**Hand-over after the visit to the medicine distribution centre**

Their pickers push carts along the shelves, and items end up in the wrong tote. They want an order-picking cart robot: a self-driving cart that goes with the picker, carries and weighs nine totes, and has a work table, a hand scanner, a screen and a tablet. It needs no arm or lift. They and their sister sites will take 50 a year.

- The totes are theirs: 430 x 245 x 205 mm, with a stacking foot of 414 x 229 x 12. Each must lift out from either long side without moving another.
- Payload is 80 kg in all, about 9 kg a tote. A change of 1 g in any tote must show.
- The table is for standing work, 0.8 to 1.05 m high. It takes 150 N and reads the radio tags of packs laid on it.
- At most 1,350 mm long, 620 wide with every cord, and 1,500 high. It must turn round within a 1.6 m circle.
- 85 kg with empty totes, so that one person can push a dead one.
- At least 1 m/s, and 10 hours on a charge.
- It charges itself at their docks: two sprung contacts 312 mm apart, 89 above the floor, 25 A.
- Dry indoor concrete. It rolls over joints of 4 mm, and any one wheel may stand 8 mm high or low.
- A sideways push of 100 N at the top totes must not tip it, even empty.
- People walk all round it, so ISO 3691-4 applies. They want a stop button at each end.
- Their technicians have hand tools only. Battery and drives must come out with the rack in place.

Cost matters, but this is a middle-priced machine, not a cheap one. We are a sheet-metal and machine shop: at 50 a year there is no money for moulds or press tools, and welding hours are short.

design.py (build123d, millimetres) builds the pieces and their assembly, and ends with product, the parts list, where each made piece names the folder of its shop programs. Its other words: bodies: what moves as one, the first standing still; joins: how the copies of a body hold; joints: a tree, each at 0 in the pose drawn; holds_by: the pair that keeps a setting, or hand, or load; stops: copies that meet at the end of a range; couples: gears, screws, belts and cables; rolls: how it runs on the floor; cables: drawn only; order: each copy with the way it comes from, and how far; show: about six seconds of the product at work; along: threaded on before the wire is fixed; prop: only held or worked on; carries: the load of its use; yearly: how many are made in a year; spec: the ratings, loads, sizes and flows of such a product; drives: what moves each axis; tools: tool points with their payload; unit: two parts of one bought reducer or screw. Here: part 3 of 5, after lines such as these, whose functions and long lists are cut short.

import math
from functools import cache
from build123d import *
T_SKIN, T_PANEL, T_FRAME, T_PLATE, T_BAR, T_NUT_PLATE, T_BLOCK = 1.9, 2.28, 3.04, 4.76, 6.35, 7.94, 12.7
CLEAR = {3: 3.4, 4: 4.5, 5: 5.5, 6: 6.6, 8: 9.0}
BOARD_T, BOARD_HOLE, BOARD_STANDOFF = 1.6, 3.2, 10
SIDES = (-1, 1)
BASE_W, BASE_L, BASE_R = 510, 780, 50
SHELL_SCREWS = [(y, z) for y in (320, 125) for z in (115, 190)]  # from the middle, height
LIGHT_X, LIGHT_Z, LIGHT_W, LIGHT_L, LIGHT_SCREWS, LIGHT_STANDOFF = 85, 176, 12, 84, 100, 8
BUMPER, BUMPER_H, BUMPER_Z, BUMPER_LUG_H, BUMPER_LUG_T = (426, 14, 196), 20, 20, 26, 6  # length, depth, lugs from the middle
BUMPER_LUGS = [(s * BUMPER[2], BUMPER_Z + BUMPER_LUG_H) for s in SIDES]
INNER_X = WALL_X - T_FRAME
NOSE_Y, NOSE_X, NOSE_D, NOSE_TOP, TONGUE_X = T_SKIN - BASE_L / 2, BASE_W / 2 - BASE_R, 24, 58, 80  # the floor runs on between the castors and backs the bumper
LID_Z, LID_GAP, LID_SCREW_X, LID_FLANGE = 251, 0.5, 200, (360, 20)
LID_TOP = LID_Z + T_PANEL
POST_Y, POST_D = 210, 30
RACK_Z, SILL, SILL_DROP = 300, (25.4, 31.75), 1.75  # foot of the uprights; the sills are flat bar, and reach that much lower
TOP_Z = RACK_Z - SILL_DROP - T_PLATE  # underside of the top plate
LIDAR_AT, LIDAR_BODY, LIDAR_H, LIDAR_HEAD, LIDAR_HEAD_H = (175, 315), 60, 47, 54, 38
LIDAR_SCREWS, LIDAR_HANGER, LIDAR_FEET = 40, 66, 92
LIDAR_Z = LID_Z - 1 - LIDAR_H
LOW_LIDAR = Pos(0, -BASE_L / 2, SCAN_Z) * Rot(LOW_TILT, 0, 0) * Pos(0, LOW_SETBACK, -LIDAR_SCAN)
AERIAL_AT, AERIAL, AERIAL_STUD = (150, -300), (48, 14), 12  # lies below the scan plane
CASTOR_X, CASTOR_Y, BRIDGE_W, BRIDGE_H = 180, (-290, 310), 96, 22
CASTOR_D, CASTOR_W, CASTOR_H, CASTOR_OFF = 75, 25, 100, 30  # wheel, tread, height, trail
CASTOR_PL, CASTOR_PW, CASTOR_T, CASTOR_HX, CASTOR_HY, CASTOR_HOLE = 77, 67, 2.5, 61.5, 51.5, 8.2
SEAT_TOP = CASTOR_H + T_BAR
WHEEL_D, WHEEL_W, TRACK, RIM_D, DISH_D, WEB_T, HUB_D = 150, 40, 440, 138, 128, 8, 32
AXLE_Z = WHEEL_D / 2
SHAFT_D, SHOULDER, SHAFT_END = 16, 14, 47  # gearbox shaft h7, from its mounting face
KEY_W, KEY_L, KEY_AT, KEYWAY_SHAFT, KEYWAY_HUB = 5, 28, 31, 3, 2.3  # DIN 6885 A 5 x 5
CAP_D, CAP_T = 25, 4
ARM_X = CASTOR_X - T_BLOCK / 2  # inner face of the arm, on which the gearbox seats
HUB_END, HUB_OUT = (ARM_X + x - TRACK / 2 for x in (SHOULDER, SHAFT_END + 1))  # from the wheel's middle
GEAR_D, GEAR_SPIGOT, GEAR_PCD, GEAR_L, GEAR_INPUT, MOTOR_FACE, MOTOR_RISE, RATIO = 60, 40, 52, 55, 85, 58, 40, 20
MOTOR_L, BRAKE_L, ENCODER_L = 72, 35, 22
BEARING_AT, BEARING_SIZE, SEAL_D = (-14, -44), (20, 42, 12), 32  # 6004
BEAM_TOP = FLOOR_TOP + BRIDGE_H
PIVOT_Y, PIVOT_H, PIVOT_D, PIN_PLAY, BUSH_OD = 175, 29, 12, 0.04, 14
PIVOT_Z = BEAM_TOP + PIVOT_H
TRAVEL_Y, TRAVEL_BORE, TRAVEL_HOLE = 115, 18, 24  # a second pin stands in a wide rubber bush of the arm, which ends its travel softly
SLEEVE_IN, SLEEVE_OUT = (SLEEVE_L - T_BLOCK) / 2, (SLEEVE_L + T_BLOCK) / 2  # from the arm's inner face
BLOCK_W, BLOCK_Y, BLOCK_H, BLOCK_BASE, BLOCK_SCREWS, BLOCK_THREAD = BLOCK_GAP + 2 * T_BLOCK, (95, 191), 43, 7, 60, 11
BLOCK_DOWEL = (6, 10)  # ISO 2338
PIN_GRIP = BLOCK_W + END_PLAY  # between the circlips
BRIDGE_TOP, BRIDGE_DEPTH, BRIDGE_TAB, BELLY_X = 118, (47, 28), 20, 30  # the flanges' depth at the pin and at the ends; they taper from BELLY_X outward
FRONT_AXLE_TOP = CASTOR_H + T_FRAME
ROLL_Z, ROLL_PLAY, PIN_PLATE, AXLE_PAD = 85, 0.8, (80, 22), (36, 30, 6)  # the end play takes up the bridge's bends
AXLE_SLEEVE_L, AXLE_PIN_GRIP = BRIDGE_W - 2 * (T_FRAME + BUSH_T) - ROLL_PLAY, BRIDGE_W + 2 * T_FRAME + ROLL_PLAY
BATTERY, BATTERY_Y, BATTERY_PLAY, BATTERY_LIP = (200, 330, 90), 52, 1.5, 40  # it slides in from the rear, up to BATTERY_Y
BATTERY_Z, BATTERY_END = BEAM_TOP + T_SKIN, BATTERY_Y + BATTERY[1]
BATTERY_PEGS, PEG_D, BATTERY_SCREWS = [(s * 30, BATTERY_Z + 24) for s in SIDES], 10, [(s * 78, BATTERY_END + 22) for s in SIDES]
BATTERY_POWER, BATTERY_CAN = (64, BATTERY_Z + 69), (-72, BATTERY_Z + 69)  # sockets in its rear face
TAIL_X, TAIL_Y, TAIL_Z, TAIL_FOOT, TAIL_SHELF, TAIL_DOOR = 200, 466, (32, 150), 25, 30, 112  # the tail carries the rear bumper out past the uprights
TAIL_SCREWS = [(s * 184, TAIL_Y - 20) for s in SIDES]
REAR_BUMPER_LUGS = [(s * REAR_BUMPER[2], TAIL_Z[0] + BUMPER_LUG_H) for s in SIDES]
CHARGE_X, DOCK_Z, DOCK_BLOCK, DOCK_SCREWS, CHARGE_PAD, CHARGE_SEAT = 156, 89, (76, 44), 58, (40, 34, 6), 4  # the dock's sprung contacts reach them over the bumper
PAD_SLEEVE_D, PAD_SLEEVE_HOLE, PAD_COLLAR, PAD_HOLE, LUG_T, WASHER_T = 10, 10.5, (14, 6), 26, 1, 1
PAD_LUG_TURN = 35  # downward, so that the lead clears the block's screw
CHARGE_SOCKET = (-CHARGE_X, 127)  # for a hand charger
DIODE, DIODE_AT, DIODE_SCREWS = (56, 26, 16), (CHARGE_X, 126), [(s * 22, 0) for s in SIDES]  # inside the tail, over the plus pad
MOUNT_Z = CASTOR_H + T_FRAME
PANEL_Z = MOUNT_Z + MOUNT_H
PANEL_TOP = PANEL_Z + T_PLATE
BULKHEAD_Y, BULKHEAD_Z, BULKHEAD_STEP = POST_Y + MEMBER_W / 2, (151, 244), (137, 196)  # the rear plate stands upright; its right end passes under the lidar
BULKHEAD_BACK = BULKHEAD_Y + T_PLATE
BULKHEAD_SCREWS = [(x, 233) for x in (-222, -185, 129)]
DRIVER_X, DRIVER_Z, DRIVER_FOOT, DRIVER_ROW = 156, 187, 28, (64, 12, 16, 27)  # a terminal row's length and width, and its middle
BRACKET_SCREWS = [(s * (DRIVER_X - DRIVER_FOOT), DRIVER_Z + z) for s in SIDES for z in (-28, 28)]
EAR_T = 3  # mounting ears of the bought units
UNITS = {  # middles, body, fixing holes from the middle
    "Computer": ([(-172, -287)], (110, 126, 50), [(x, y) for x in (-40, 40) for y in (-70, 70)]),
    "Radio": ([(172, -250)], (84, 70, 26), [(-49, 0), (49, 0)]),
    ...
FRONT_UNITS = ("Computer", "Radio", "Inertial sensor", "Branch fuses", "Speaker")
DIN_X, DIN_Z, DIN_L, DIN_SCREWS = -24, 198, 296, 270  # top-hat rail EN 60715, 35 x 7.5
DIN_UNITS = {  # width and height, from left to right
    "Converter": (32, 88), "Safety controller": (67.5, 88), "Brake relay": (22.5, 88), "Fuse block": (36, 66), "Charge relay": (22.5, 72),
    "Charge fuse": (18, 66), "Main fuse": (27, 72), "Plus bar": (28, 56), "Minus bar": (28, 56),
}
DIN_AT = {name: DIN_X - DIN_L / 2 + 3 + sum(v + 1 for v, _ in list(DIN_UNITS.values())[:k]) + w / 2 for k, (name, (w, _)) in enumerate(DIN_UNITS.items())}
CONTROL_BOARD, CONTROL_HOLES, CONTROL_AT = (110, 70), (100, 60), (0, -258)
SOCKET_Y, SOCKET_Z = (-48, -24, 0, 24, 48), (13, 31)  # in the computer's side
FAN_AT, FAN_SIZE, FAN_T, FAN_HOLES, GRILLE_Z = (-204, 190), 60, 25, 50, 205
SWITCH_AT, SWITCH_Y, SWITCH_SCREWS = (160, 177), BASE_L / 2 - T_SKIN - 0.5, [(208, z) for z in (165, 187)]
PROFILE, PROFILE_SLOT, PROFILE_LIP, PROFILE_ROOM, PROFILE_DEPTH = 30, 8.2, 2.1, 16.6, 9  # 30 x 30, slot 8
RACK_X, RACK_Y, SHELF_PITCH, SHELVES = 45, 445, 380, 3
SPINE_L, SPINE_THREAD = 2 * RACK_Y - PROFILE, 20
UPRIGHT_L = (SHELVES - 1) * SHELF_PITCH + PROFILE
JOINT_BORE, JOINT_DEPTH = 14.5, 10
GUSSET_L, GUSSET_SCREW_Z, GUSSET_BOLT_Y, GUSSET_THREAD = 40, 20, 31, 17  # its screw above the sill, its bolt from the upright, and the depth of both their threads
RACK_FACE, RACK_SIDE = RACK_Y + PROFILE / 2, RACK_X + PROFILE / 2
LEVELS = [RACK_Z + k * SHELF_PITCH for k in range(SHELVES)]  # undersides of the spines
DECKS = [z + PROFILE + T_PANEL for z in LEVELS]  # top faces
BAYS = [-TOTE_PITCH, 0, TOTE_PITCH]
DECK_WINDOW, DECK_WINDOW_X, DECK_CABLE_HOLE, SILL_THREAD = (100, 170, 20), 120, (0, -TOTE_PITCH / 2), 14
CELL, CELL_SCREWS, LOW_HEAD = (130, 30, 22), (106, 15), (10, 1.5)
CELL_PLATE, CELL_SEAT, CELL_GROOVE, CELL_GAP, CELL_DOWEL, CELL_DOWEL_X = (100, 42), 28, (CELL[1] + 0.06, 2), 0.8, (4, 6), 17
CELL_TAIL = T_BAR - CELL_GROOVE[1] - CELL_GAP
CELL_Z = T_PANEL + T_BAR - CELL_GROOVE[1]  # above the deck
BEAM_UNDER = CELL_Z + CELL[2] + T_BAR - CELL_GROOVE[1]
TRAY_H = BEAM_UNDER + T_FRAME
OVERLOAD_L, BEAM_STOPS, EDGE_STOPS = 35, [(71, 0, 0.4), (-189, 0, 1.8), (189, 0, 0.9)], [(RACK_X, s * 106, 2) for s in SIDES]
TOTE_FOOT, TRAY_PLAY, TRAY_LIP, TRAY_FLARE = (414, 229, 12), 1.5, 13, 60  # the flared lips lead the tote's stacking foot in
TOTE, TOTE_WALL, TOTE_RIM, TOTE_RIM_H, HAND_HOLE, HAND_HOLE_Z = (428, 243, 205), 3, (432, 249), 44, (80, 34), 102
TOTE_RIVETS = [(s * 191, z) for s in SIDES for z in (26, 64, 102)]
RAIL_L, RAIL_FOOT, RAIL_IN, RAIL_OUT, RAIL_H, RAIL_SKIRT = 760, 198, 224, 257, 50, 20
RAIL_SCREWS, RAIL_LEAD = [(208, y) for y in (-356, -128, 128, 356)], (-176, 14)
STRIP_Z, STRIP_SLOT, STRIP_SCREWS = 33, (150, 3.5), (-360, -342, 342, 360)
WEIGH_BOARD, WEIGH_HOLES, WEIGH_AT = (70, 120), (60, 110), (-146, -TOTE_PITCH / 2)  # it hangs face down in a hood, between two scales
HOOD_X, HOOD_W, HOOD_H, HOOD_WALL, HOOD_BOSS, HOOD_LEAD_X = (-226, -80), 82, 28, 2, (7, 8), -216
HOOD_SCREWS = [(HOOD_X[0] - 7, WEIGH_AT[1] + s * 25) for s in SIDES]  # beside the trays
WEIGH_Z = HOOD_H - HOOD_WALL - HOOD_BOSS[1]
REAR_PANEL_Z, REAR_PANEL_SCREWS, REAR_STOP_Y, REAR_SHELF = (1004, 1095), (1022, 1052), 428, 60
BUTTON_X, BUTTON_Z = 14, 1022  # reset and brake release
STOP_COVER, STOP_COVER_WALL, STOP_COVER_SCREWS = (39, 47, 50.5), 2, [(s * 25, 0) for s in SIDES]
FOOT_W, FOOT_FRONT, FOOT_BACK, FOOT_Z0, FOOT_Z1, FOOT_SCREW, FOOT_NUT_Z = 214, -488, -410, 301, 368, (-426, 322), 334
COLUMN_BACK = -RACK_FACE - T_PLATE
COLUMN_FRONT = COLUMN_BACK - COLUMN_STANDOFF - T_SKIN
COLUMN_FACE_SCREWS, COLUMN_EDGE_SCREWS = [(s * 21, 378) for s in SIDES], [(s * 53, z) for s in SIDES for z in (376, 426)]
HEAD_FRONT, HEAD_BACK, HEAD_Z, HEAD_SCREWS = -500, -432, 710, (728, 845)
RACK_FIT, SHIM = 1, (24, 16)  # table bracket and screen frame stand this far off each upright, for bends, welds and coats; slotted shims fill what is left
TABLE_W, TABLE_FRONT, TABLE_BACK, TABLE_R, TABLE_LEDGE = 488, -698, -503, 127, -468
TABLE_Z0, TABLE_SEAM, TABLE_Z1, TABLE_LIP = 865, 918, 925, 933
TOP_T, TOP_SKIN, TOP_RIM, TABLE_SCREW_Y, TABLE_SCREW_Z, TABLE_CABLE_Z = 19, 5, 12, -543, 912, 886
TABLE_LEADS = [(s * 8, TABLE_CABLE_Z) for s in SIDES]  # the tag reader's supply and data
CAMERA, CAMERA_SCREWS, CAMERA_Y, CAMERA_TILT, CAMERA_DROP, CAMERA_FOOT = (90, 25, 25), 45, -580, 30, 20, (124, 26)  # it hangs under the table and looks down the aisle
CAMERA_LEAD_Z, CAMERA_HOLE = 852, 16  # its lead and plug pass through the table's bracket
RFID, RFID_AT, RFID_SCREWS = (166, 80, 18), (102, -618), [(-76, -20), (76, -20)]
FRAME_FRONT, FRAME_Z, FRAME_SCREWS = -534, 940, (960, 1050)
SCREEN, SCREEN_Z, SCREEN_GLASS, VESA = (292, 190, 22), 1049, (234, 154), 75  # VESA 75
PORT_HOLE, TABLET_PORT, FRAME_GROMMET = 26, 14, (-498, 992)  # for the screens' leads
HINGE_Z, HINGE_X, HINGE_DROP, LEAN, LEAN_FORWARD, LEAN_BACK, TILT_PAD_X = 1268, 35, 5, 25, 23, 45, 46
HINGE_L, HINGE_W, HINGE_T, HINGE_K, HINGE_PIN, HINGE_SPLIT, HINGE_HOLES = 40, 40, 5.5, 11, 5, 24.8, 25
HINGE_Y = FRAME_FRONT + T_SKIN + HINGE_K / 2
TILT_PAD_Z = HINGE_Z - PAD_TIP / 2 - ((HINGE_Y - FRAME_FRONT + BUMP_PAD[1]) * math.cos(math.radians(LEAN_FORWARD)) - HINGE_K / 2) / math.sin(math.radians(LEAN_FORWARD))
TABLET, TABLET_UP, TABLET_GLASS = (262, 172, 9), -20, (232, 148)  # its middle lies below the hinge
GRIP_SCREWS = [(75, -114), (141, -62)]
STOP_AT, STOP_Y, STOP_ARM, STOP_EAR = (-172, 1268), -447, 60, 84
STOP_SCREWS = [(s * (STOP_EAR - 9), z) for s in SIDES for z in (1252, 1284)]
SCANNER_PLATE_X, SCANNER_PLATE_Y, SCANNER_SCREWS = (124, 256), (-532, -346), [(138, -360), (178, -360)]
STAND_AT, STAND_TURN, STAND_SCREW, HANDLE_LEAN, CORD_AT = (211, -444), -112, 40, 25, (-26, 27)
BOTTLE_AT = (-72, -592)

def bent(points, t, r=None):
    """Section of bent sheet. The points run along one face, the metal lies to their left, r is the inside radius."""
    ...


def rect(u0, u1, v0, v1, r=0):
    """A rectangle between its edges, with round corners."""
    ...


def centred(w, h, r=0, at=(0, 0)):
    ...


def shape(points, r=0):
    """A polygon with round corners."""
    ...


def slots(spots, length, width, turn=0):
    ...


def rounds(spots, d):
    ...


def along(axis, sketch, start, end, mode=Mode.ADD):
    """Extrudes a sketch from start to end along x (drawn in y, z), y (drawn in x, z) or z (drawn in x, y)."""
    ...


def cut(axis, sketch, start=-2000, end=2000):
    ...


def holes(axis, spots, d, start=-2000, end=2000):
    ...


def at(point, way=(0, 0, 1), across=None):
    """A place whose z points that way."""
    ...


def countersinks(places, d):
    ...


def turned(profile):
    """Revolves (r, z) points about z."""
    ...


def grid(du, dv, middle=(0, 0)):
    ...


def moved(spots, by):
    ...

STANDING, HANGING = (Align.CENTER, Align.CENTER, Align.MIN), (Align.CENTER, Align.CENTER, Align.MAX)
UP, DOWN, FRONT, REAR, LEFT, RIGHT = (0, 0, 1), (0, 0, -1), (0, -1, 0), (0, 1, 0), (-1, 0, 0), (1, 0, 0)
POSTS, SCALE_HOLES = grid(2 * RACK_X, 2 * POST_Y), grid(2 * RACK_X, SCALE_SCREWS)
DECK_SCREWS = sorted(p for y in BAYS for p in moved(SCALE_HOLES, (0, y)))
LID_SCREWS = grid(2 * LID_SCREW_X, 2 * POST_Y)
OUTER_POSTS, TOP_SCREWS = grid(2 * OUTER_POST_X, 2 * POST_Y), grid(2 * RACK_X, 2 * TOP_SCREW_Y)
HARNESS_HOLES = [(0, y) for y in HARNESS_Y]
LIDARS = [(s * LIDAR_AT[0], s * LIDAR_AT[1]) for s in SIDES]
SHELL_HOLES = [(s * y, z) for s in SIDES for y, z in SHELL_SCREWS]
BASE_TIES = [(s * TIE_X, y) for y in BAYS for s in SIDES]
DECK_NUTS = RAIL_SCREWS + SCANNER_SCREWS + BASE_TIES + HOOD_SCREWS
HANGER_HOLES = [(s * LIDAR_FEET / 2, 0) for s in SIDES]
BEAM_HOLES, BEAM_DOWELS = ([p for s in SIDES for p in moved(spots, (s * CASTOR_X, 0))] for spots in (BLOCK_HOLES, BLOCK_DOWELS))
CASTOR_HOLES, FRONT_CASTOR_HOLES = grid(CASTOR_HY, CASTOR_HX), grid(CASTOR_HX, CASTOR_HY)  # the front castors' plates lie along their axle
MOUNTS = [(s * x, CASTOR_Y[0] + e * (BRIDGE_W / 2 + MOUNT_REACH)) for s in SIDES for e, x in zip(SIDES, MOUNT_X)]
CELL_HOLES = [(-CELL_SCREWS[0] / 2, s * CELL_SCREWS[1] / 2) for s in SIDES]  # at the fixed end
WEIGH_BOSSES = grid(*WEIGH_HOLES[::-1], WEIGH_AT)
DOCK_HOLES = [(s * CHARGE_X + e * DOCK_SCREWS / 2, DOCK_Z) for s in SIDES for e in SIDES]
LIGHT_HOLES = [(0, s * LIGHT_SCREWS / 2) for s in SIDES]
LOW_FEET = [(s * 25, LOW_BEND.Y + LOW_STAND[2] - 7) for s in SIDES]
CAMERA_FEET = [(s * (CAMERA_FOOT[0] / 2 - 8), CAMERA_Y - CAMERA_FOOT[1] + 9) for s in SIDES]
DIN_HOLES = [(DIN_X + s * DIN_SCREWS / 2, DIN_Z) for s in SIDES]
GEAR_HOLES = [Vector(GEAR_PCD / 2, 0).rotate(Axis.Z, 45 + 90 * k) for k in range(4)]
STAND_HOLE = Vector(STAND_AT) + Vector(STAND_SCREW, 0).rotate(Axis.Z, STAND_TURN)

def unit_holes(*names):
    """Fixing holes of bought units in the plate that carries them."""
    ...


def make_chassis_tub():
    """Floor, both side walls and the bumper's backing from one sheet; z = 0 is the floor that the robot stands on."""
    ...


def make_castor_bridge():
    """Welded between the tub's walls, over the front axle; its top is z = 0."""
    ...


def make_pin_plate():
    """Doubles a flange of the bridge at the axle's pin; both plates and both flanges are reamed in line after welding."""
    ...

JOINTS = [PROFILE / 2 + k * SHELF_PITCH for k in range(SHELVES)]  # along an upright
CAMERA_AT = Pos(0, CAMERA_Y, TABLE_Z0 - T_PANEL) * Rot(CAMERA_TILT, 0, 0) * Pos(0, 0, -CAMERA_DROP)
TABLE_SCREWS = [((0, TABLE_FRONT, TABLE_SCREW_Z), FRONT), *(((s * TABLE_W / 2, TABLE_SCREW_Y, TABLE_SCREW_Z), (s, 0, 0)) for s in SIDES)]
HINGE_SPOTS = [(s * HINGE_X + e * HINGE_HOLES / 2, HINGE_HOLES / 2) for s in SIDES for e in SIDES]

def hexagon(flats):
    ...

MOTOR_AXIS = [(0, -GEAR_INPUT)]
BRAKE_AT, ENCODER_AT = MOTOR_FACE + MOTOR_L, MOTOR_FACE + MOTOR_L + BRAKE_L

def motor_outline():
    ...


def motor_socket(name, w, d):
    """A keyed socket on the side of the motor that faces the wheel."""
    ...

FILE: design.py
def make_motor_brake():
    with BuildPart() as brake:
        along("x", motor_outline(), BRAKE_AT, ENCODER_AT)
        motor_socket("brake", 10, 12)
        holes("x", MOTOR_AXIS, 46, BRAKE_AT, BRAKE_AT + 5.2)
        holes("x", MOTOR_AXIS, 16)
    return brake.part


def make_motor_encoder():
    with BuildPart() as encoder:
        along("x", rounds(MOTOR_AXIS, 56), ENCODER_AT, ENCODER_AT + ENCODER_L)
        fillet(encoder.edges().filter_by(GeomType.CIRCLE).sort_by(Axis.X)[-1], 4)
        motor_socket("encoder", 12, 16)
        holes("x", MOTOR_AXIS, 50, ENCODER_AT, ENCODER_AT + ENCODER_L - 3)
    return encoder.part


# ================================================================ bought: electrics
def make_battery():
    """Slide-in pack, drawn where it stands: two pegs hold its front, and two screws its foot."""
    w, _, h = BATTERY
    with BuildPart() as battery:
        along("z", rect(-w / 2, w / 2, BATTERY_Y, BATTERY_END), BATTERY_Z, BATTERY_Z + h)
        fillet(battery.edges(), 4)
        for x, z in BATTERY_PEGS:
            with Locations(at((x, BATTERY_Y, z), FRONT)):
                Cylinder(PEG_D / 2, 3, align=STANDING)
                Cone(PEG_D / 2, PEG_D / 2 - 2, 7, align=STANDING)
        along("z", rect(-88, 88, BATTERY_END - 12, BATTERY_END + 32, 6), BATTERY_Z, BATTERY_Z + EAR_T)
        holes("z", BATTERY_SCREWS, CLEAR[5])
        along("z", bent([(50, BATTERY_END), (50, BATTERY_END + 36), (-50, BATTERY_END + 36), (-50, BATTERY_END)], 8, 4), BATTERY_Z + 34, BATTERY_Z + 46)  # handle
        along("y", centred(40, 18, 2, BATTERY_POWER), BATTERY_END, BATTERY_END + 4)  # keyed, touch-proof socket
        along("y", rounds([BATTERY_CAN], 12), BATTERY_END, BATTERY_END + 4)
    return battery.part

def cased(name):
    """Features that the bought units share: a case on a base with fixing ears."""
    _, (w, d, h), spots = UNITS[name]
    along("z", centred(w, d, 4), 0, h)
    reach_x, reach_y = (max(abs(p[k]) for p in spots) + 6 for k in (0, 1))
    along("z", centred(2 * max(reach_x, w / 2 - 4), 2 * max(reach_y, d / 2 - 4), 3), 0, EAR_T)
    holes("z", spots, CLEAR[4])
    return w, d, h


def make_computer():
    with BuildPart() as unit:
        w, d, h = cased("Computer")
        cut("z", slots([(9 * k, 0) for k in range(-5, 6)], d + 20, 5, 90), h - 10, h)  # cooling fins
        for spot in [(y, z) for y in SOCKET_Y for z in SOCKET_Z]:  # network, USB and power sockets
            cut("x", centred(16, 11, 0, spot), w / 2 - 2, w / 2)
    return unit.part


def make_radio():
    with BuildPart() as unit:
        w, d, h = cased("Radio")
        along("z", rounds([(-22, -22)], 7), h, h + 8)  # aerial socket
    return unit.part


def make_aerial():
    with BuildPart() as aerial:
        Cylinder(AERIAL[0] / 2, AERIAL[1], align=STANDING)
        fillet(aerial.edges().group_by(Axis.Z)[-1], 5)
        Cylinder(AERIAL_STUD / 2, 10, align=HANGING)
    return aerial.part


def make_inertial_sensor():
    with BuildPart() as unit:
        cased("Inertial sensor")
    return unit.part


def make_branch_fuses():
    with BuildPart() as unit:
        w, d, h = cased("Branch fuses")
        for s in SIDES:  # terminals along both sides of its cover
            cut("y", rect(s * (w / 2 - 10), s * w, h - 14, h))
    return unit.part


def make_charge_diode():
    """Its base lies on the tail plate at z = 0, and its terminals face away from it."""
    w, d, h = DIODE
    with BuildPart() as diode:
        along("z", centred(w, d, 3), 0, h)
        holes("z", DIODE_SCREWS, 4, 0, 8)
    return diode.part


def make_speaker():
    with BuildPart() as unit:
        w, d, h = cased("Speaker")
        with Locations((0, 0, h)):
            Cone(6, 17, 6, align=HANGING, mode=Mode.SUBTRACT)
    return unit.part


def make_servo_driver():
    with BuildPart() as unit:
        w, d, h = cased("Servo driver")
        cut("z", slots([(9 * k, 0) for k in range(-5, 6)], 38, 4, 90), h - 6, h)  # cooling slots
        length, width, x, y = DRIVER_ROW
        for s in SIDES:  # plug-in terminals: supply and motor at +y; encoder, stop inputs, logic supply and CAN at -y
            along("z", centred(length, width, 1, (x, s * y)), h, h + 10)
    return unit.part


def make_din_rail():
    with BuildPart() as rail:
        along("x", bent([(-17.5, 6.5), (-13.5, 6.5), (-13.5, 0), (13.5, 0), (13.5, 6.5), (17.5, 6.5)], 1, 0.8), -DIN_L / 2, DIN_L / 2)
        holes("z", moved(DIN_HOLES, (-DIN_X, -DIN_Z)), CLEAR[4])
    return rail.part


def din_unit(name):
    """A module whose foot grips the rail's two lips."""
    w, h = DIN_UNITS[name]
    with BuildPart() as unit:
        along("x", shape([(-44, 3), (44, 3), (44, h - 22), (24, h - 22), (24, h), (-24, h), (-24, h - 22), (-44, h - 22)], 1.5), -w / 2, w / 2)
        cut("x", rect(-17.5, 17.5, 6.5, 7.5))
        cut("x", rect(-15.5, 15.5, 0, 7))
    return unit.part


def make_camera():
    """Looks to -y; its back lies on y = 0."""
    with BuildPart() as camera:
        along("y", centred(CAMERA[0], CAMERA[2], 10), -CAMERA[1], 0)
        holes("y", [(x, 0) for x in (-30, -12, 18, 33)], 8, -CAMERA[1], 1 - CAMERA[1])  # lenses and projector
        holes("y", [(s * CAMERA_SCREWS / 2, 0) for s in SIDES], 3, -6, 0)
    return camera.part


def make_lidar():
    r, top = LIDAR_HEAD / 2, LIDAR_H + LIDAR_HEAD_H
    with BuildPart() as lidar:
        along("z", centred(LIDAR_BODY, LIDAR_BODY, 8), 0, LIDAR_H)
        turned([(0, LIDAR_H), (r, LIDAR_H), (r, LIDAR_H + 10), (r - 5, LIDAR_H + 11), (r - 2, top - 4), (r - 5, top), (0, top)])
        holes("z", [(s * LIDAR_SCREWS / 2, 0) for s in SIDES], 4, 0, 8)
    return lidar.part


def make_fan_frame():
    with BuildPart() as frame:
        along("z", centred(FAN_SIZE, FAN_SIZE, 4), 0, FAN_T)
        holes("z", [(0, 0)], FAN_SIZE - 3)
        holes("z", grid(FAN_HOLES, FAN_HOLES), 3.3)
        for size in ((FAN_SIZE - 2, 3), (3, FAN_SIZE - 2)):  # struts
            along("z", centred(*size), 0, 3)
        Cylinder(15.5, 3, align=STANDING)
        Cylinder(4, FAN_T - 6, align=STANDING)
    return frame.part


def make_fan_rotor():
    with BuildPart() as rotor:
        along("z", rounds([(0, 0)], 31), 3.2, FAN_T - 1)
        with Locations((0, 0, 14)):
            with PolarLocations(20.5, 7):
                Box(12, 16, 1, rotation=(55, 0, 0))
        holes("z", [(0, 0)], 8.1, 0, FAN_T - 5.9)
    return rotor.part


def bumper(length, depth, lug_x):
    """Pressure-sensitive edge; its back lies on y = 0, and its underside on z = 0."""
    with BuildPart() as edge:
        along("x", rect(-depth, 0, 0, BUMPER_H), -length / 2, length / 2)
        fillet(edge.edges().filter_by(Axis.X).group_by(Axis.Y)[0], 6)
        lugs = [(s * lug_x, BUMPER_LUG_H) for s in SIDES]
        along("y", slots(moved(lugs, (0, -6)), 28, 16, 90), -BUMPER_LUG_T, 0)
        holes("y", lugs, CLEAR[4])
    return edge.part


def make_pad_lug():
    """Crimped ring terminal for M5; its ring lies on z = 0."""
    with BuildPart() as lug:
        along("z", rounds([(0, 0)], 9.5), 0, LUG_T)
        along("z", rect(0, 8.1, -2.4, 2.4), 0, LUG_T)
        along("x", rounds([(0, 2.8)], 5.6), 7.5, 13.7)
        holes("x", [(0, 2.8)], 3.6, 8.1, 13.7)
        holes("z", [(0, 0)], 5.3)
    return lug.part


# Panel parts seat on the panel's front at z = 0.
def make_stop_body():
    with BuildPart() as body:
        turned([(0, -13), (11, -13), (11, 0), (14.75, 0), (14.75, 10), (13.75, 11), (9.15, 11), (9.15, 5), (0, 5)])
    return body.part


def make_stop_head():
    with BuildPart() as head:
        along("z", rounds([(0, 0)], 30), 20, 39)
        fillet(head.edges().group_by(Axis.Z)[-1], 9.5)
        along("z", rounds([(0, 0)], 18.1), 10, 20)
    return head.part


def make_stop_contacts():
    with BuildPart() as contacts:
        along("z", centred(29.5, 29.5, 2), -19, -13)
        for s in SIDES:
            along("z", centred(9.7, 38, 0, (s * 5, 0)), -47, -19)
    return contacts.part


def make_main_switch():
    with BuildPart() as switch:
        turned([(0, -44), (10.5, -44), (10.5, -13), (11, -13), (11, 0), (20, 0), (20, 4), (13, 6), (13, 12), (0, 12)])
        along("z", slots([(0, 0)], 40, 9, 90), 6, 26)  # handle
    return switch.part


def make_charge_socket():
    with BuildPart() as socket:
        turned([(0, -26), (9, -26), (9, -13), (11, -13), (11, 0), (14, 0), (14, 3), (12, 3), (12, 9), (11, 10), (0, 10)])  # with its cap on
    return socket.part


def make_push_button():
    with BuildPart() as button:
        turned([(0, -30), (8.5, -30), (8.5, -16), (9.5, -16), (9.5, 0), (11, 0), (11, 1.2), (10.2, 2), (7.3, 2), (7.2, 2.3), (0, 2.3)])
    return button.part


def panel_nut(d, flats, height, panel=T_SKIN):
    with BuildPart() as body:
        along("z", hexagon(flats), -panel - height, -panel)
        holes("z", [(0, 0)], d)
    return body.part


# ================================================================ bought: shelves and console
def make_load_cell():
    """Single-point cell, fixed at -x and loaded at +x."""
    with BuildPart() as cell:
        along("z", centred(CELL[0], CELL[1]), 0, CELL[2])
        holes("y", [(s * 17, CELL[2] / 2) for s in SIDES], 18.5)  # the four flexures
        cut("y", centred(34, 9, 0, (0, CELL[2] / 2)))
        holes("z", grid(*CELL_SCREWS), 6)
    return cell.part


def make_pick_lights():
    """Lies inside the rail's outer wall, x = 0."""
    with BuildPart() as strip:
        along("x", centred(RAIL_L - 16, 18), -12, 0)
        holes("x", [(y, 0) for y in STRIP_SCREWS], 3, -8, 0)
    return strip.part


def make_tote():
    (w, d, h), (foot_w, foot_d, foot_h) = TOTE, TOTE_FOOT
    with BuildPart() as tote:
        along("z", centred(w, d, 5), foot_h, h - 4)
        cut("z", centred(w - 2 * TOTE_WALL, d - 2 * TOTE_WALL, 2), foot_h + TOTE_WALL, h)
        along("z", centred(foot_w, foot_d, 6), 0, foot_h)  # stacking foot
        cut("z", centred(foot_w - 2 * TOTE_WALL, foot_d - 2 * TOTE_WALL, 3), 0, foot_h)
        cut("x", centred(*HAND_HOLE, 14, (0, HAND_HOLE_Z)))
        with Locations(*(at((x, s * d / 2, z), (0, s, 0)) for s in SIDES for x, z in TOTE_RIVETS)):
            Cone(5, 3, 1.2, align=STANDING)  # rivet heads along the lapped corners
    return tote.part


def make_tote_rim():
    w, d, h = TOTE
    with BuildPart() as rim:
        along("z", centred(*TOTE_RIM, 7), h - TOTE_RIM_H, h)
        cut("z", centred(w, d, 5), 0, h - 4)
        cut("z", centred(w - 18, d - 18, 6))
        for x, y in grid(w - 50, d - 44):  # stacking corners
            along("z", centred(44, 38, 5, (x, y)), h - 4, h)
    return rim.part


def make_tag_reader():
    with BuildPart() as reader:
        along("z", centred(RFID[0], RFID[1], 8), -RFID[2], 0)
        holes("z", RFID_SCREWS, 3, -8, 0)
    return reader.part


def make_screen():
    """Rugged panel computer: its back lies on z = 0."""
    w, h, t = SCREEN
    with BuildPart() as screen:
        along("z", centred(w - 6, h - 6, 12), 0, t - 1)
        for x, y in grid(w - 40, h - 32):  # corner guards
            along("z", centred(40, 32, 12, (x, y)), 0, t)
        cut("z", centred(*SCREEN_GLASS), t - 2.5, t)
        along("x", centred(26, 14, 3, (-56, t / 2)), -w / 2 - 22, 4 - w / 2)  # supply plug
        holes("z", grid(VESA, VESA), 4, 0, 8)
    return screen.part


def make_tablet():
    with BuildPart() as tablet:
        along("z", centred(TABLET[0], TABLET[1], 9), 0, TABLET[2])
        cut("z", centred(*TABLET_GLASS), TABLET[2] - 1, TABLET[2])
    return tablet.part


def glass(size):
    with BuildPart() as pane:
        Box(size[0] - 2, size[1] - 2, 1, align=STANDING)
    return pane.part


def hinge_leaf(side, low, high):
    """Its back lies on z = 0 and its barrel runs along y."""
    with BuildPart() as leaf:
        along("z", rect(side * (HINGE_K / 2 + 0.3), side * HINGE_W / 2, -HINGE_L / 2, HINGE_L / 2, 1), 0, HINGE_T)
        along("y", rect(0, side * (HINGE_K / 2 + 1), 0, HINGE_T), low, high)
        along("y", rounds([(0, HINGE_K / 2)], HINGE_K), low, high)
        if side < 0:
            along("y", rounds([(0, HINGE_K / 2)], HINGE_PIN), high, HINGE_L / 2)
        else:
            holes("y", [(0, HINGE_K / 2)], HINGE_PIN + 0.04)
        countersinks([(side * HINGE_HOLES / 2, s * HINGE_HOLES / 2, HINGE_T) for s in SIDES], 4)
    return leaf.part


# The scanner and its stand face +x from the middle of the cup.
HANDLE = Plane(origin=(-20, 0, 42), x_dir=Vector(1, 0, 0).rotate(Axis.Y, HANDLE_LEAN), z_dir=Vector(0, 0, 1).rotate(Axis.Y, HANDLE_LEAN))
HEAD_ROWS = [(20, 209, 26, 20), (28, 208, 46, 40), (50, 207, 58, 52), (85, 204, 62, 52), (116, 200, 58, 46)]  # x, height, width, depth


def oval(plane, length, width):
    with BuildSketch(plane) as section:
        Ellipse(length / 2, width / 2)
    return section.sketch


def make_scanner_stand():
    with BuildPart() as stand:
        loft([oval(Plane((18, 0, z)), length, width) for z, length, width in ((0, 150, 104), (6, 148, 102), (13, 112, 76))])
        loft([oval(Plane((x, 0, z)), length, width) for x, z, length, width in ((-8, 5, 84, 68), (-8, 50, 72, 58), (-3, 88, 62, 46))])
        extrude(oval(HANDLE, 40.4, 30.4), amount=90, mode=Mode.SUBTRACT)
        holes("z", [(STAND_SCREW, 0)], 6, 0, 10)
        cut("y", centred(18, 26, 4, (CORD_AT[0] + 3, CORD_AT[1] + 8)), -5, 60)  # the cord's way out
    return stand.part


def make_scanner():
    with BuildPart() as scanner:
        extrude(oval(HANDLE, 40, 30), amount=178)
        loft([Plane.YZ.offset(x) * centred(w, h, 0.36 * h, (0, z)) for x, z, w, h in HEAD_ROWS])
        x, z, w, h = HEAD_ROWS[-1]
        cut("x", centred(w - 14, h - 14, 10, (0, z)), x - 5, x + 1)
        along("y", shape([(42, 146), (60, 148), (76, 186), (54, 186)], 3), -7, 7)  # trigger
    return scanner.part


def make_scanner_window():
    x, z, w, h = HEAD_ROWS[-1]
    with BuildPart() as window:
        along("x", centred(w - 14, h - 14, 10, (0, z)), x - 5, x - 3)
    return window.part


def make_bottle():
    with BuildPart() as bottle:
        turned([(0, 0), (25, 0), (29, 4), (29, 80), (26, 89), (18, 95), (18, 97), (20, 97), (20, 114), (19, 115), (0, 115)])
    return bottle.part


# ================================================================ where each copy stands
HOME, HALF_TURN = Location(), Rot(0, 0, 180)
MOTOR_WAY = Vector(0, -1, 0).rotate(Axis.X, -MOTOR_RISE)
GEARS = [at((s * ARM_X, 0, AXLE_Z), (s, 0, 0), MOTOR_WAY) for s in SIDES]
WHEELS = [g * Pos(0, 0, TRACK / 2 - ARM_X) for g in GEARS]
PINS = [at((s * CASTOR_X, y, PIVOT_Z), RIGHT) for s in SIDES for y in (PIVOT_Y, TRAVEL_Y)]
CASTOR_SPOTS = [(s * CASTOR_X, y) for s in SIDES for y in CASTOR_Y]
CASTORS = [Pos(x, y, CASTOR_H) * Rot(0, 0, -90) for x, y in CASTOR_SPOTS]
CASTOR_BOLTS = [p for x, y in CASTOR_SPOTS for p in moved(FRONT_CASTOR_HOLES if y < 0 else CASTOR_HOLES, (x, y))]
ROLL_PIN = at((0, CASTOR_Y[0], ROLL_Z), FRONT)
LIGHTS = [at((s * LIGHT_X, T_SKIN - BASE_L / 2, LIGHT_Z), FRONT) for s in SIDES]
LIGHT_BACK = T_SKIN - LIGHT_STANDOFF - BOARD_T
FAN = at((FAN_AT[0], BULKHEAD_BACK, FAN_AT[1]), REAR)
DRIVERS = [at((s * DRIVER_X, *UNITS["Servo driver"][0][0]), (s, 0, 0)) for s in SIDES]
DRIVER_SCREWS = [p * Pos(*spot) for p in DRIVERS for spot in UNITS["Servo driver"][2]]
DIODE_PLACE = at((DIODE_AT[0], TAIL_Y - T_PANEL, DIODE_AT[1]), FRONT)
ON_RAIL = {name: at((x, BULKHEAD_BACK, DIN_Z), REAR) for name, x in DIN_AT.items()}
SWITCH, SOCKET = at((SWITCH_AT[0], SWITCH_Y, SWITCH_AT[1]), REAR), at((CHARGE_SOCKET[0], TAIL_Y, CHARGE_SOCKET[1]), REAR)
BUTTONS = [at((s * BUTTON_X, RACK_FACE + T_SKIN, BUTTON_Z), REAR) for s in SIDES]
DOCKS = [at((s * CHARGE_X, TAIL_Y, DOCK_Z), REAR) for s in SIDES]
PADS = [p * Pos(0, 0, T_BLOCK - CHARGE_SEAT) for p in DOCKS]
PAD_LUGS = [at((s * CHARGE_X, TAIL_Y - PAD_COLLAR[1], DOCK_Z), FRONT, Vector(-s, 0, 0).rotate(Axis.Y, -s * PAD_LUG_TURN)) for s in SIDES]
GUSSETS = [turn * Pos(s * RACK_X, -SPINE_L / 2, RACK_Z + PROFILE) for turn in (HOME, HALF_TURN) for s in SIDES]
SCALES = [Pos(0, y, z) for z in DECKS for y in BAYS]
CELL_PLATES = [p * Pos(0, 0, T_PANEL) for p in SCALES] + [p * Pos(0, 0, BEAM_UNDER) * Rot(0, 180, 0) for p in SCALES]
WEIGHERS = [Pos(*WEIGH_AT, z + WEIGH_Z) * Rot(180, 0, 0) * Rot(0, 0, 90) for z in DECKS]
# The overload stops of one scale: the place, the underside of the sheet with the nut, and the height of the screw's tip.
OVERLOADS = [(x, y, BEAM_UNDER, T_PANEL + gap) for x, y, gap in BEAM_STOPS] + [(x, y, TRAY_H, gap) for x, y, gap in EDGE_STOPS]
STOPS = [at((STOP_AT[0], STOP_Y, STOP_AT[1]), FRONT), at((0, REAR_STOP_Y, REAR_PANEL_Z[1] + T_SKIN))]
SCREEN_AT = at((0, FRAME_FRONT - T_SKIN, SCREEN_Z), FRONT)
LEANED = Pos(0, HINGE_Y, HINGE_Z) * Rot(-LEAN, 0, 0) * Pos(0, -HINGE_Y, -HINGE_Z)
HINGES = [at((s * HINGE_X, FRAME_FRONT + T_SKIN, HINGE_Z), REAR, UP) for s in SIDES]
TILT = LEANED * at((0, FRAME_FRONT + T_SKIN, HINGE_Z), FRONT)
STAND = Pos(*STAND_AT, DECKS[-1] + T_FRAME) * Rot(0, 0, STAND_TURN)
# Screws into the profiles' slots: the point on the profile's face, the way out, and the sheet that they clamp.
SLOT_FIXINGS = [
    *(((s * RACK_X, -RACK_FACE, FOOT_NUT_Z), FRONT, T_PLATE) for s in SIDES),
    *(((s * RACK_SIDE, -RACK_Y, z), (s, 0, 0), RACK_FIT + T_FRAME) for z in HEAD_SCREWS for s in SIDES),
    *(((s * RACK_SIDE, -RACK_Y, z), (s, 0, 0), RACK_FIT + T_SKIN) for z in FRAME_SCREWS for s in SIDES),
    *(((s * RACK_X, RACK_FACE, z), REAR, T_SKIN) for z in REAR_PANEL_SCREWS for s in SIDES),
]
SPINE_FIXINGS = [(*p, z - T_PANEL) for z in DECKS[1:] for p in DECK_SCREWS]


def level(spots, z, way=UP):
    return [at((*tuple(p)[:2], z), way) for p in spots]


def upright(spots, y, way=REAR):
    return [at((x, y, z), way) for x, z in spots]


AT = {
    # chassis
    "Chassis tub": [HOME],
    "Castor bridge": [Pos(0, CASTOR_Y[0], BRIDGE_TOP)],
    "Pin plate": [ROLL_PIN * at((0, 0, e * BRIDGE_W / 2), (0, 0, e)) for e in SIDES],
    "Mount lug": [Pos(x, y, MOUNT_Z) * (HOME if y < CASTOR_Y[0] else HALF_TURN) for x, y in MOUNTS],
    "Pivot beam": [HOME],
    "Battery tray": [HOME],
    "Tail plate": [HOME],
    "Cross member": [Pos(0, s * POST_Y, LID_Z) for s in SIDES],
    "Nut plate": [Pos(0, s * POST_Y, LID_Z - T_FRAME - T_NUT_PLATE) for s in SIDES],
    "Wall nut": [at((s * INNER_X, *p), (-s, 0, 0)) for s in SIDES for p in SHELL_HOLES],
    "Chassis nut": level(sorted(LID_SCREWS, key=lambda p: p[1]), LID_Z - T_FRAME, DOWN) + upright(BULKHEAD_SCREWS, BULKHEAD_Y - T_FRAME, FRONT) + level(BATTERY_SCREWS, BEAM_TOP, DOWN),
    "Post nut": level(sorted(OUTER_POSTS, key=lambda p: p[1]), LID_Z - T_FRAME, DOWN),
    "Tail nut": upright(REAR_BUMPER_LUGS + DOCK_HOLES, TAIL_Y - T_PANEL, FRONT) + level(TAIL_SCREWS, TAIL_Z[1] - T_PANEL, DOWN),
    "Castor plate": [place * Rot(0, 0, 90 if y < 0 else 0) for place, (_, y) in zip(CASTORS, CASTOR_SPOTS)],
    "Castor fork": CASTORS,
    "Castor wheel": CASTORS,
    "Castor bolt": [Pos(x, y, FRONT_AXLE_TOP if y < 0 else SEAT_TOP) for x, y in CASTOR_BOLTS],
    "Castor nut": level(CASTOR_BOLTS, CASTOR_H - CASTOR_T, DOWN),
    # front axle
    "Front axle": [Pos(0, CASTOR_Y[0], FRONT_AXLE_TOP)],
    "Axle sleeve": [ROLL_PIN],
    "Axle bush": [ROLL_PIN * at((0, 0, e * AXLE_SLEEVE_L / 2), (0, 0, e)) for e in SIDES],
    "Axle pad": [Pos(s * CASTOR_X, CASTOR_Y[0], FRONT_AXLE_TOP) for s in SIDES],
    "Axle pin": [ROLL_PIN],
    "Axle circlip": [ROLL_PIN * at((0, 0, e * AXLE_PIN_GRIP / 2), (0, 0, e), (e, 0, 0)) for e in SIDES],
    # rockers
    "Pivot block": [Pos(s * CASTOR_X, 0, BEAM_TOP) for s in SIDES],
    "Block dowel": level(BEAM_DOWELS, BEAM_TOP + BLOCK_BASE - BLOCK_DOWEL[1]),
    "Block screw": level(BEAM_HOLES, BEAM_TOP - T_FRAME, DOWN),
    "Swing arm": [at((s * CASTOR_X, 0, AXLE_Z), RIGHT) for s in SIDES],
    "Castor seat": [Pos(s * CASTOR_X, CASTOR_Y[1], CASTOR_H) for s in SIDES],
    "Pivot sleeve": [at((s * ARM_X, PIVOT_Y, PIVOT_Z), (s, 0, 0)) for s in SIDES],
    "Pivot bush": [at((s * (ARM_X + x), PIVOT_Y, PIVOT_Z), (s * x, 0, 0)) for s in SIDES for x in (-SLEEVE_IN, SLEEVE_OUT)],
    "Travel bush": [at((s * ARM_X, TRAVEL_Y, PIVOT_Z), (s, 0, 0)) for s in SIDES],
    "Pivot pin": PINS,
    "Circlip": [pin * at((0, 0, e * PIN_GRIP / 2), (0, 0, e), (e, 0, 0)) * HALF_TURN for pin in PINS for e in SIDES],
    # drives
    "Gearbox housing": GEARS,
    "Gearbox output": GEARS,
    "Gearbox input": GEARS,
    "Bearing outer ring": [g * Pos(0, 0, z) for g in GEARS for z in BEARING_AT],
    "Bearing inner ring": [g * Pos(0, 0, z) for g in GEARS for z in BEARING_AT],
    "Output seal": [g * Pos(0, 0, -1) for g in GEARS],
    "Motor housing": GEARS,
    "Motor stator": GEARS,
    "Motor rotor": GEARS,
    "Motor brake": GEARS,
    "Motor encoder": GEARS,
    "Gearbox screw": [g * Pos(p.X, p.Y, T_BLOCK) for g in GEARS for p in GEAR_HOLES],
    "Key": [g * at((SHAFT_D / 2 - KEYWAY_SHAFT, 0, KEY_AT), RIGHT, UP) for g in GEARS],
    "Wheel rim": WHEELS,
    "Tread": WHEELS,
    "Wheel cap": [w * Pos(0, 0, HUB_OUT) for w in WHEELS],
    "Wheel screw": [w * Pos(0, 0, HUB_OUT + CAP_T) for w in WHEELS],
    # battery and electronics
    "Battery": [HOME],
    "Battery screw": level(BATTERY_SCREWS, BATTERY_Z + EAR_T),
    "Rubber mount": level(MOUNTS, MOUNT_Z),
    "Mount nut": level(MOUNTS, MOUNT_Z - T_FRAME, DOWN),
    "Mount screw": level(MOUNTS, PANEL_TOP),
    "Front plate": [Pos(0, 0, PANEL_Z)],
    "Rear plate": [HOME],
    "Rear plate screw": upright(BULKHEAD_SCREWS, BULKHEAD_BACK),
    "Computer": level(UNITS["Computer"][0], PANEL_TOP),
    "Radio": level(UNITS["Radio"][0], PANEL_TOP),
    "Inertial sensor": level(UNITS["Inertial sensor"][0], PANEL_TOP),
    "Branch fuses": level(UNITS["Branch fuses"][0], PANEL_TOP),
    "Speaker": level(UNITS["Speaker"][0], PANEL_TOP),
    "Driver bracket": [Pos(0, 0, DRIVER_Z) * Rot(0, turn, 0) for turn in (180, 0)],
    "Driver nut": [p * at((0, 0, -T_FRAME), DOWN) for p in DRIVER_SCREWS],
    "Servo driver": DRIVERS,
    "Driver screw": [p * Pos(0, 0, EAR_T) for p in DRIVER_SCREWS],
    "Front unit screw": level(unit_holes(*FRONT_UNITS), PANEL_TOP + EAR_T) + level(LOW_FEET, PANEL_TOP + T_SKIN),
    "Rear unit screw": upright(BRACKET_SCREWS, BULKHEAD_Y - T_FRAME, FRONT) + upright(SWITCH_SCREWS, BULKHEAD_BACK + T_PANEL),
    "DIN rail": upright([(DIN_X, DIN_Z)], BULKHEAD_BACK),
    "DIN screw": upright(DIN_HOLES, BULKHEAD_BACK + 1),
    **{name: [place] for name, place in ON_RAIL.items()},
    "Fan frame": [FAN],
    "Fan rotor": [FAN],
    "Fan screw": upright(grid(FAN_HOLES, FAN_HOLES, FAN_AT), BULKHEAD_Y, FRONT),
    "Switch bracket": [HOME],
    "Main switch": [SWITCH],
    "Main switch nut": [SWITCH],
    "Control board": [Pos(*CONTROL_AT, PANEL_Z + BOARD_STANDOFF)],
    "Board standoff": level(grid(*CONTROL_HOLES, CONTROL_AT), PANEL_Z),
    "Board screw": level(grid(*CONTROL_HOLES, CONTROL_AT), PANEL_Z + BOARD_STANDOFF + BOARD_T),
    # lid and lidars
    "Lid": [Pos(0, 0, LID_Z)],
    "Lid screw": level(LID_SCREWS, LID_TOP),
    "Aerial": [Pos(*AERIAL_AT, LID_TOP)],
    "Aerial nut": [Pos(*AERIAL_AT, LID_TOP)],
    "Lidar hanger": level(LIDARS, LIDAR_Z),
    "Hanger nut": [p for m in LIDARS for p in level(moved(HANGER_HOLES, m), LID_Z - T_SKIN, DOWN)],
    "Lidar stand": [HOME],
    "Lidar": [*level(LIDARS, LIDAR_Z), LOW_LIDAR],
    "Lidar screw": [p * at((s * LIDAR_SCREWS / 2, 0, -T_SKIN), DOWN) for p in (*level(LIDARS, LIDAR_Z), LOW_LIDAR) for s in SIDES],
    "Hanger screw": [p for m in LIDARS for p in level(moved(HANGER_HOLES, m), LID_TOP)],
    "Post": level(POSTS, LID_TOP),
    "Outer post": level(OUTER_POSTS, LID_TOP),
    "Top plate": [Pos(0, 0, TOP_Z)],
    "Outer post screw": level(OUTER_POSTS, TOP_Z + T_PLATE),
    "Top plate screw": level(TOP_SCREWS, TOP_Z, DOWN),
    "Lid grommet": level(HARNESS_HOLES, LID_Z),

    "Deck grommet": [Pos(*DECK_CABLE_HOLE, z - T_PANEL) for z in DECKS],
    # shells
    "Front shell": [HOME],
    "Rear shell": [HOME],
    "Shell screw": [at((s * BASE_W / 2, e * y, z), (s, 0, 0)) for e in SIDES for s in SIDES for y, z in SHELL_SCREWS],
    "Diffuser": LIGHTS,
    "Light board": [p * Pos(0, 0, LIGHT_BACK) for p in LIGHTS],
    "Light standoff": [p * q for p in LIGHTS for q in level(LIGHT_HOLES, T_SKIN, DOWN)],
    "Light screw": [p * q for p in LIGHTS for q in level(LIGHT_HOLES, LIGHT_BACK, DOWN)],
    "Bumper": [Pos(0, -BASE_L / 2, BUMPER_Z)],
    "Bumper nut": upright(BUMPER_LUGS, NOSE_Y + T_FRAME),
    "Bumper screw": upright(BUMPER_LUGS, -BASE_L / 2 - BUMPER_LUG_T, FRONT) + upright(REAR_BUMPER_LUGS, TAIL_Y + BUMPER_LUG_T),
    # tail
    "Rear bumper": [HALF_TURN * Pos(0, -TAIL_Y, TAIL_Z[0])],
    "Contact block": DOCKS,
    "Contact block screw": upright(DOCK_HOLES, TAIL_Y + T_BLOCK),
    "Charge pad": PADS,
    "Pad sleeve": DOCKS,
    "Pad screw": [p * Pos(0, 0, T_PLATE) for p in PADS],
    "Pad lug": PAD_LUGS,
    "Pad washer": [p * Pos(0, 0, LUG_T) for p in PAD_LUGS],
    "Pad nut": [p * Pos(0, 0, LUG_T + WASHER_T) for p in PAD_LUGS],
    "Charge diode": [DIODE_PLACE],
    "Diode screw": upright(moved(DIODE_SCREWS, DIODE_AT), TAIL_Y),
    "Charge socket": [SOCKET],
    "Charge socket nut": [SOCKET],
    "Tail cover": [HOME],
    "Tail screw": level(TAIL_SCREWS, TAIL_Z[1] + T_SKIN),
    # rack and scales
    "Sill": [Pos(s * RACK_X, 0, RACK_Z + PROFILE / 2) for s in SIDES],
    "Sill screw": level(DECK_SCREWS, DECKS[0] + T_PANEL),
    "Spine screw": [Pos(p) * Pos(0, 0, 2 * T_PANEL) for p in SPINE_FIXINGS],
    "Spine": [Pos(s * RACK_X, 0, z + PROFILE / 2) for z in LEVELS[1:] for s in SIDES],
    "Upright": [turn * Pos(s * RACK_X, -RACK_Y, RACK_Z) for turn in (HOME, HALF_TURN) for s in SIDES],
    "End cap": level(grid(2 * RACK_X, 2 * RACK_Y), RACK_Z + UPRIGHT_L),
    "Joint screw": [at((s * RACK_X, e * (RACK_FACE - JOINT_DEPTH), RACK_Z + z), (0, e, 0)) for z in JOINTS for e in SIDES for s in SIDES],
    "Foot gusset": GUSSETS,
    "Gusset screw": [p * at((0, JOINT_DEPTH - PROFILE, GUSSET_SCREW_Z), FRONT) for p in GUSSETS],
    "Gusset bolt": [p * Pos(0, GUSSET_BOLT_Y, SILL[1]) for p in GUSSETS],
    "Hammer nut": [place * Pos(0, 0, -PROFILE_LIP) for place in [at(p, way, UP) for p, way, _ in SLOT_FIXINGS] + [at(p, UP, REAR) for p in SPINE_FIXINGS]],
    "Slot screw": [at(p, way) * Pos(0, 0, t) for p, way, t in SLOT_FIXINGS],
    "Shim": [at((s * RACK_SIDE, -RACK_Y, z), (s, 0, 0)) for z in HEAD_SCREWS + FRAME_SCREWS for s in SIDES],
    "Deck": [Pos(0, 0, z) for z in DECKS],
    "Post bolt": level(POSTS, RACK_Z + PROFILE),
    "Scale base": SCALES,
    "Base screw": [p for z in DECKS for p in level(BASE_TIES, z + T_PANEL)],
    "Cell plate": CELL_PLATES,
    "Cell dowel": [p * Pos(CELL_DOWEL_X, 0, CELL_TAIL - CELL_DOWEL[1]) for p in CELL_PLATES],
    "Load cell": [p * Pos(0, 0, CELL_Z) for p in SCALES],
    "Cell screw": [p * q for p in SCALES for q in level(CELL_HOLES, 0, DOWN)],
    "Weighing beam": [p * Pos(0, 0, TRAY_H) for p in SCALES],
    "Tray": [p * Pos(0, 0, TRAY_H) for p in SCALES],
    "Tray screw": [p * HALF_TURN * q for p in SCALES for q in level(CELL_HOLES, TRAY_H)],
    "Board hood": [Pos(0, 0, z) for z in DECKS],
    "Weighing board": WEIGHERS,
    "Weighing board screw": [p for z in DECKS for p in level(WEIGH_BOSSES, z + WEIGH_Z - BOARD_T, DOWN)],
    "Hood screw": [p for z in DECKS for p in level(HOOD_SCREWS, z + HOOD_H)],
    "Rail": [Pos(0, 0, z) for z in DECKS],
    "Deck clinch nut": [p for z in DECKS for p in level(DECK_NUTS, z - T_PANEL, DOWN)],
    "Rail screw": [p for z in DECKS for p in level(RAIL_SCREWS, z + T_SKIN)],
    "Overload screw": [p * Pos(x, y, tip + OVERLOAD_L) for p in SCALES for x, y, _, tip in OVERLOADS],
    "Overload nut": [p * at((x, y, z), DOWN) for p in SCALES for x, y, z, _ in OVERLOADS],
    "Lead grommet": [at((RAIL_IN, RAIL_LEAD[0], z + RAIL_LEAD[1]), RIGHT) for z in DECKS] + upright(TABLE_LEADS, TABLE_BACK, FRONT),
    "Pick lights": [Pos(RAIL_OUT - T_SKIN, 0, z + STRIP_Z) for z in DECKS],
    "Strip screw": [at((RAIL_OUT, y, z + STRIP_Z), RIGHT) for z in DECKS for y in STRIP_SCREWS],
    "Tote": [p * Pos(0, 0, TRAY_H + T_SKIN) for p in SCALES],
    "Tote rim": [p * Pos(0, 0, TRAY_H + T_SKIN) for p in SCALES],
    "Rear panel": [HOME],
    "Reset button": BUTTONS[:1],
    "Reset nut": BUTTONS[:1],
    "Release button": BUTTONS[1:],
    "Release nut": BUTTONS[1:],
    "Stop body": STOPS,
    "Stop head": STOPS,
    "Stop nut": [STOPS[0] * Pos(0, 0, T_SKIN - T_PLATE), STOPS[1]],
    "Stop contacts": STOPS,
    "Stop cover": [p * Pos(0, 0, -t) for p, t in zip(STOPS, (T_PLATE, T_SKIN))],
    "Stop cover screw": [p * q for p in STOPS for q in level(STOP_COVER_SCREWS, 0)],
    # column and table
    "Foot bracket": [HOME],
    "Foot box": [HOME],
    "Foot screw": [at((s * FOOT_W / 2, *FOOT_SCREW), (s, 0, 0)) for s in SIDES],
    "Column standoff": [at((x, COLUMN_BACK, z), FRONT) for x, z in COLUMN_FACE_SCREWS],
    "Column": [HOME],
    "Column screw": [at((x, COLUMN_FRONT, z), FRONT) for x, z in COLUMN_FACE_SCREWS] + [at((x, COLUMN_BACK - T_SKIN, z), FRONT) for x, z in COLUMN_EDGE_SCREWS],
    "Table bracket": [HOME],
    "Table floor": [HOME],
    "Table wall": [HOME],
    "Table back": [HOME],
    "Table top": [HOME],
    "Table seal": [HOME],
    "Table screw": [at(p, way) for p, way in TABLE_SCREWS],
    "Camera bracket": [HOME],
    "Camera": [CAMERA_AT],
    "Camera screw": [CAMERA_AT * at((s * CAMERA_SCREWS / 2, T_PANEL, 0), REAR) for s in SIDES],
    "Camera foot screw": level(CAMERA_FEET, TABLE_Z0 - T_PANEL, DOWN),
    "Camera grommet": upright([(0, CAMERA_LEAD_Z)], HEAD_FRONT),
    "Tag reader": [Pos(*RFID_AT, TABLE_Z1 - TOP_SKIN)],
    "Reader screw": level(moved(RFID_SCREWS, RFID_AT), TABLE_Z1),
    "Bottle": [Pos(*BOTTLE_AT, TABLE_Z1)],
    # console
    "Screen frame": [HOME],
    "Frame nut": [at((x, FRAME_FRONT, HINGE_Z - v), FRONT) for x, v in HINGE_SPOTS] + [at((x, STOP_Y - T_SKIN, z), FRONT) for x, z in STOP_SCREWS],
    "Frame grommet": [at((-RACK_SIDE - RACK_FIT, *FRAME_GROMMET), LEFT)],
    "Bump pad": upright([(s * TILT_PAD_X, TILT_PAD_Z) for s in SIDES], FRAME_FRONT),
    "Screen cradle": [HOME],
    "Screen": [SCREEN_AT],
    "Screen glass": [SCREEN_AT * Pos(0, 0, SCREEN[2] - 2.5)],
    "Screen screw": [SCREEN_AT * p for p in level(grid(VESA, VESA), -2 * T_SKIN, DOWN)],
    "Hinge fixed leaf": HINGES,
    "Hinge moving leaf": [LEANED * p for p in HINGES],
    "Hinge screw": [turn * p * Pos(e * HINGE_HOLES / 2, s * HINGE_HOLES / 2, HINGE_T) for turn, e in ((HOME, -1), (LEANED, 1)) for p in HINGES for s in SIDES],
    "Tablet plate": [TILT],
    "Tablet": [TILT * Pos(0, TABLET_UP, T_PLATE)],
    "Tablet glass": [TILT * Pos(0, TABLET_UP, T_PLATE + TABLET[2] - 1)],
    "Left grip": [TILT * Pos(0, 0, T_PLATE)],
    "Right grip": [TILT * Pos(0, 0, T_PLATE)],
    "Grip screw": [TILT * at((s * x, y, 0), DOWN) for s in SIDES for x, y in GRIP_SCREWS],
    "Stop bracket": [HOME],
    "Stop bracket screw": [at((x, STOP_Y + T_PLATE, z), REAR) for x, z in STOP_SCREWS],
    "Scanner plate": [Pos(0, 0, DECKS[-1])],
    "Scanner plate screw": level(SCANNER_SCREWS, DECKS[-1] + T_FRAME),
    "Scanner stand": [STAND],
    "Stand screw": level([STAND_HOLE], DECKS[-1], DOWN),
    "Scanner": [STAND],
    "Scanner window": [STAND],
}

if __name__ == "__main__":
    def copies(name, piece):
        return [place * piece for place in AT[name]]

    assembly = Compound(children=[
        *copies("Chassis tub", make_chassis_tub()),  # Chassis tub
        *copies("Castor bridge", make_castor_bridge()),  # Castor bridge
        *copies("Pin plate", make_pin_plate()),  # Pin plate
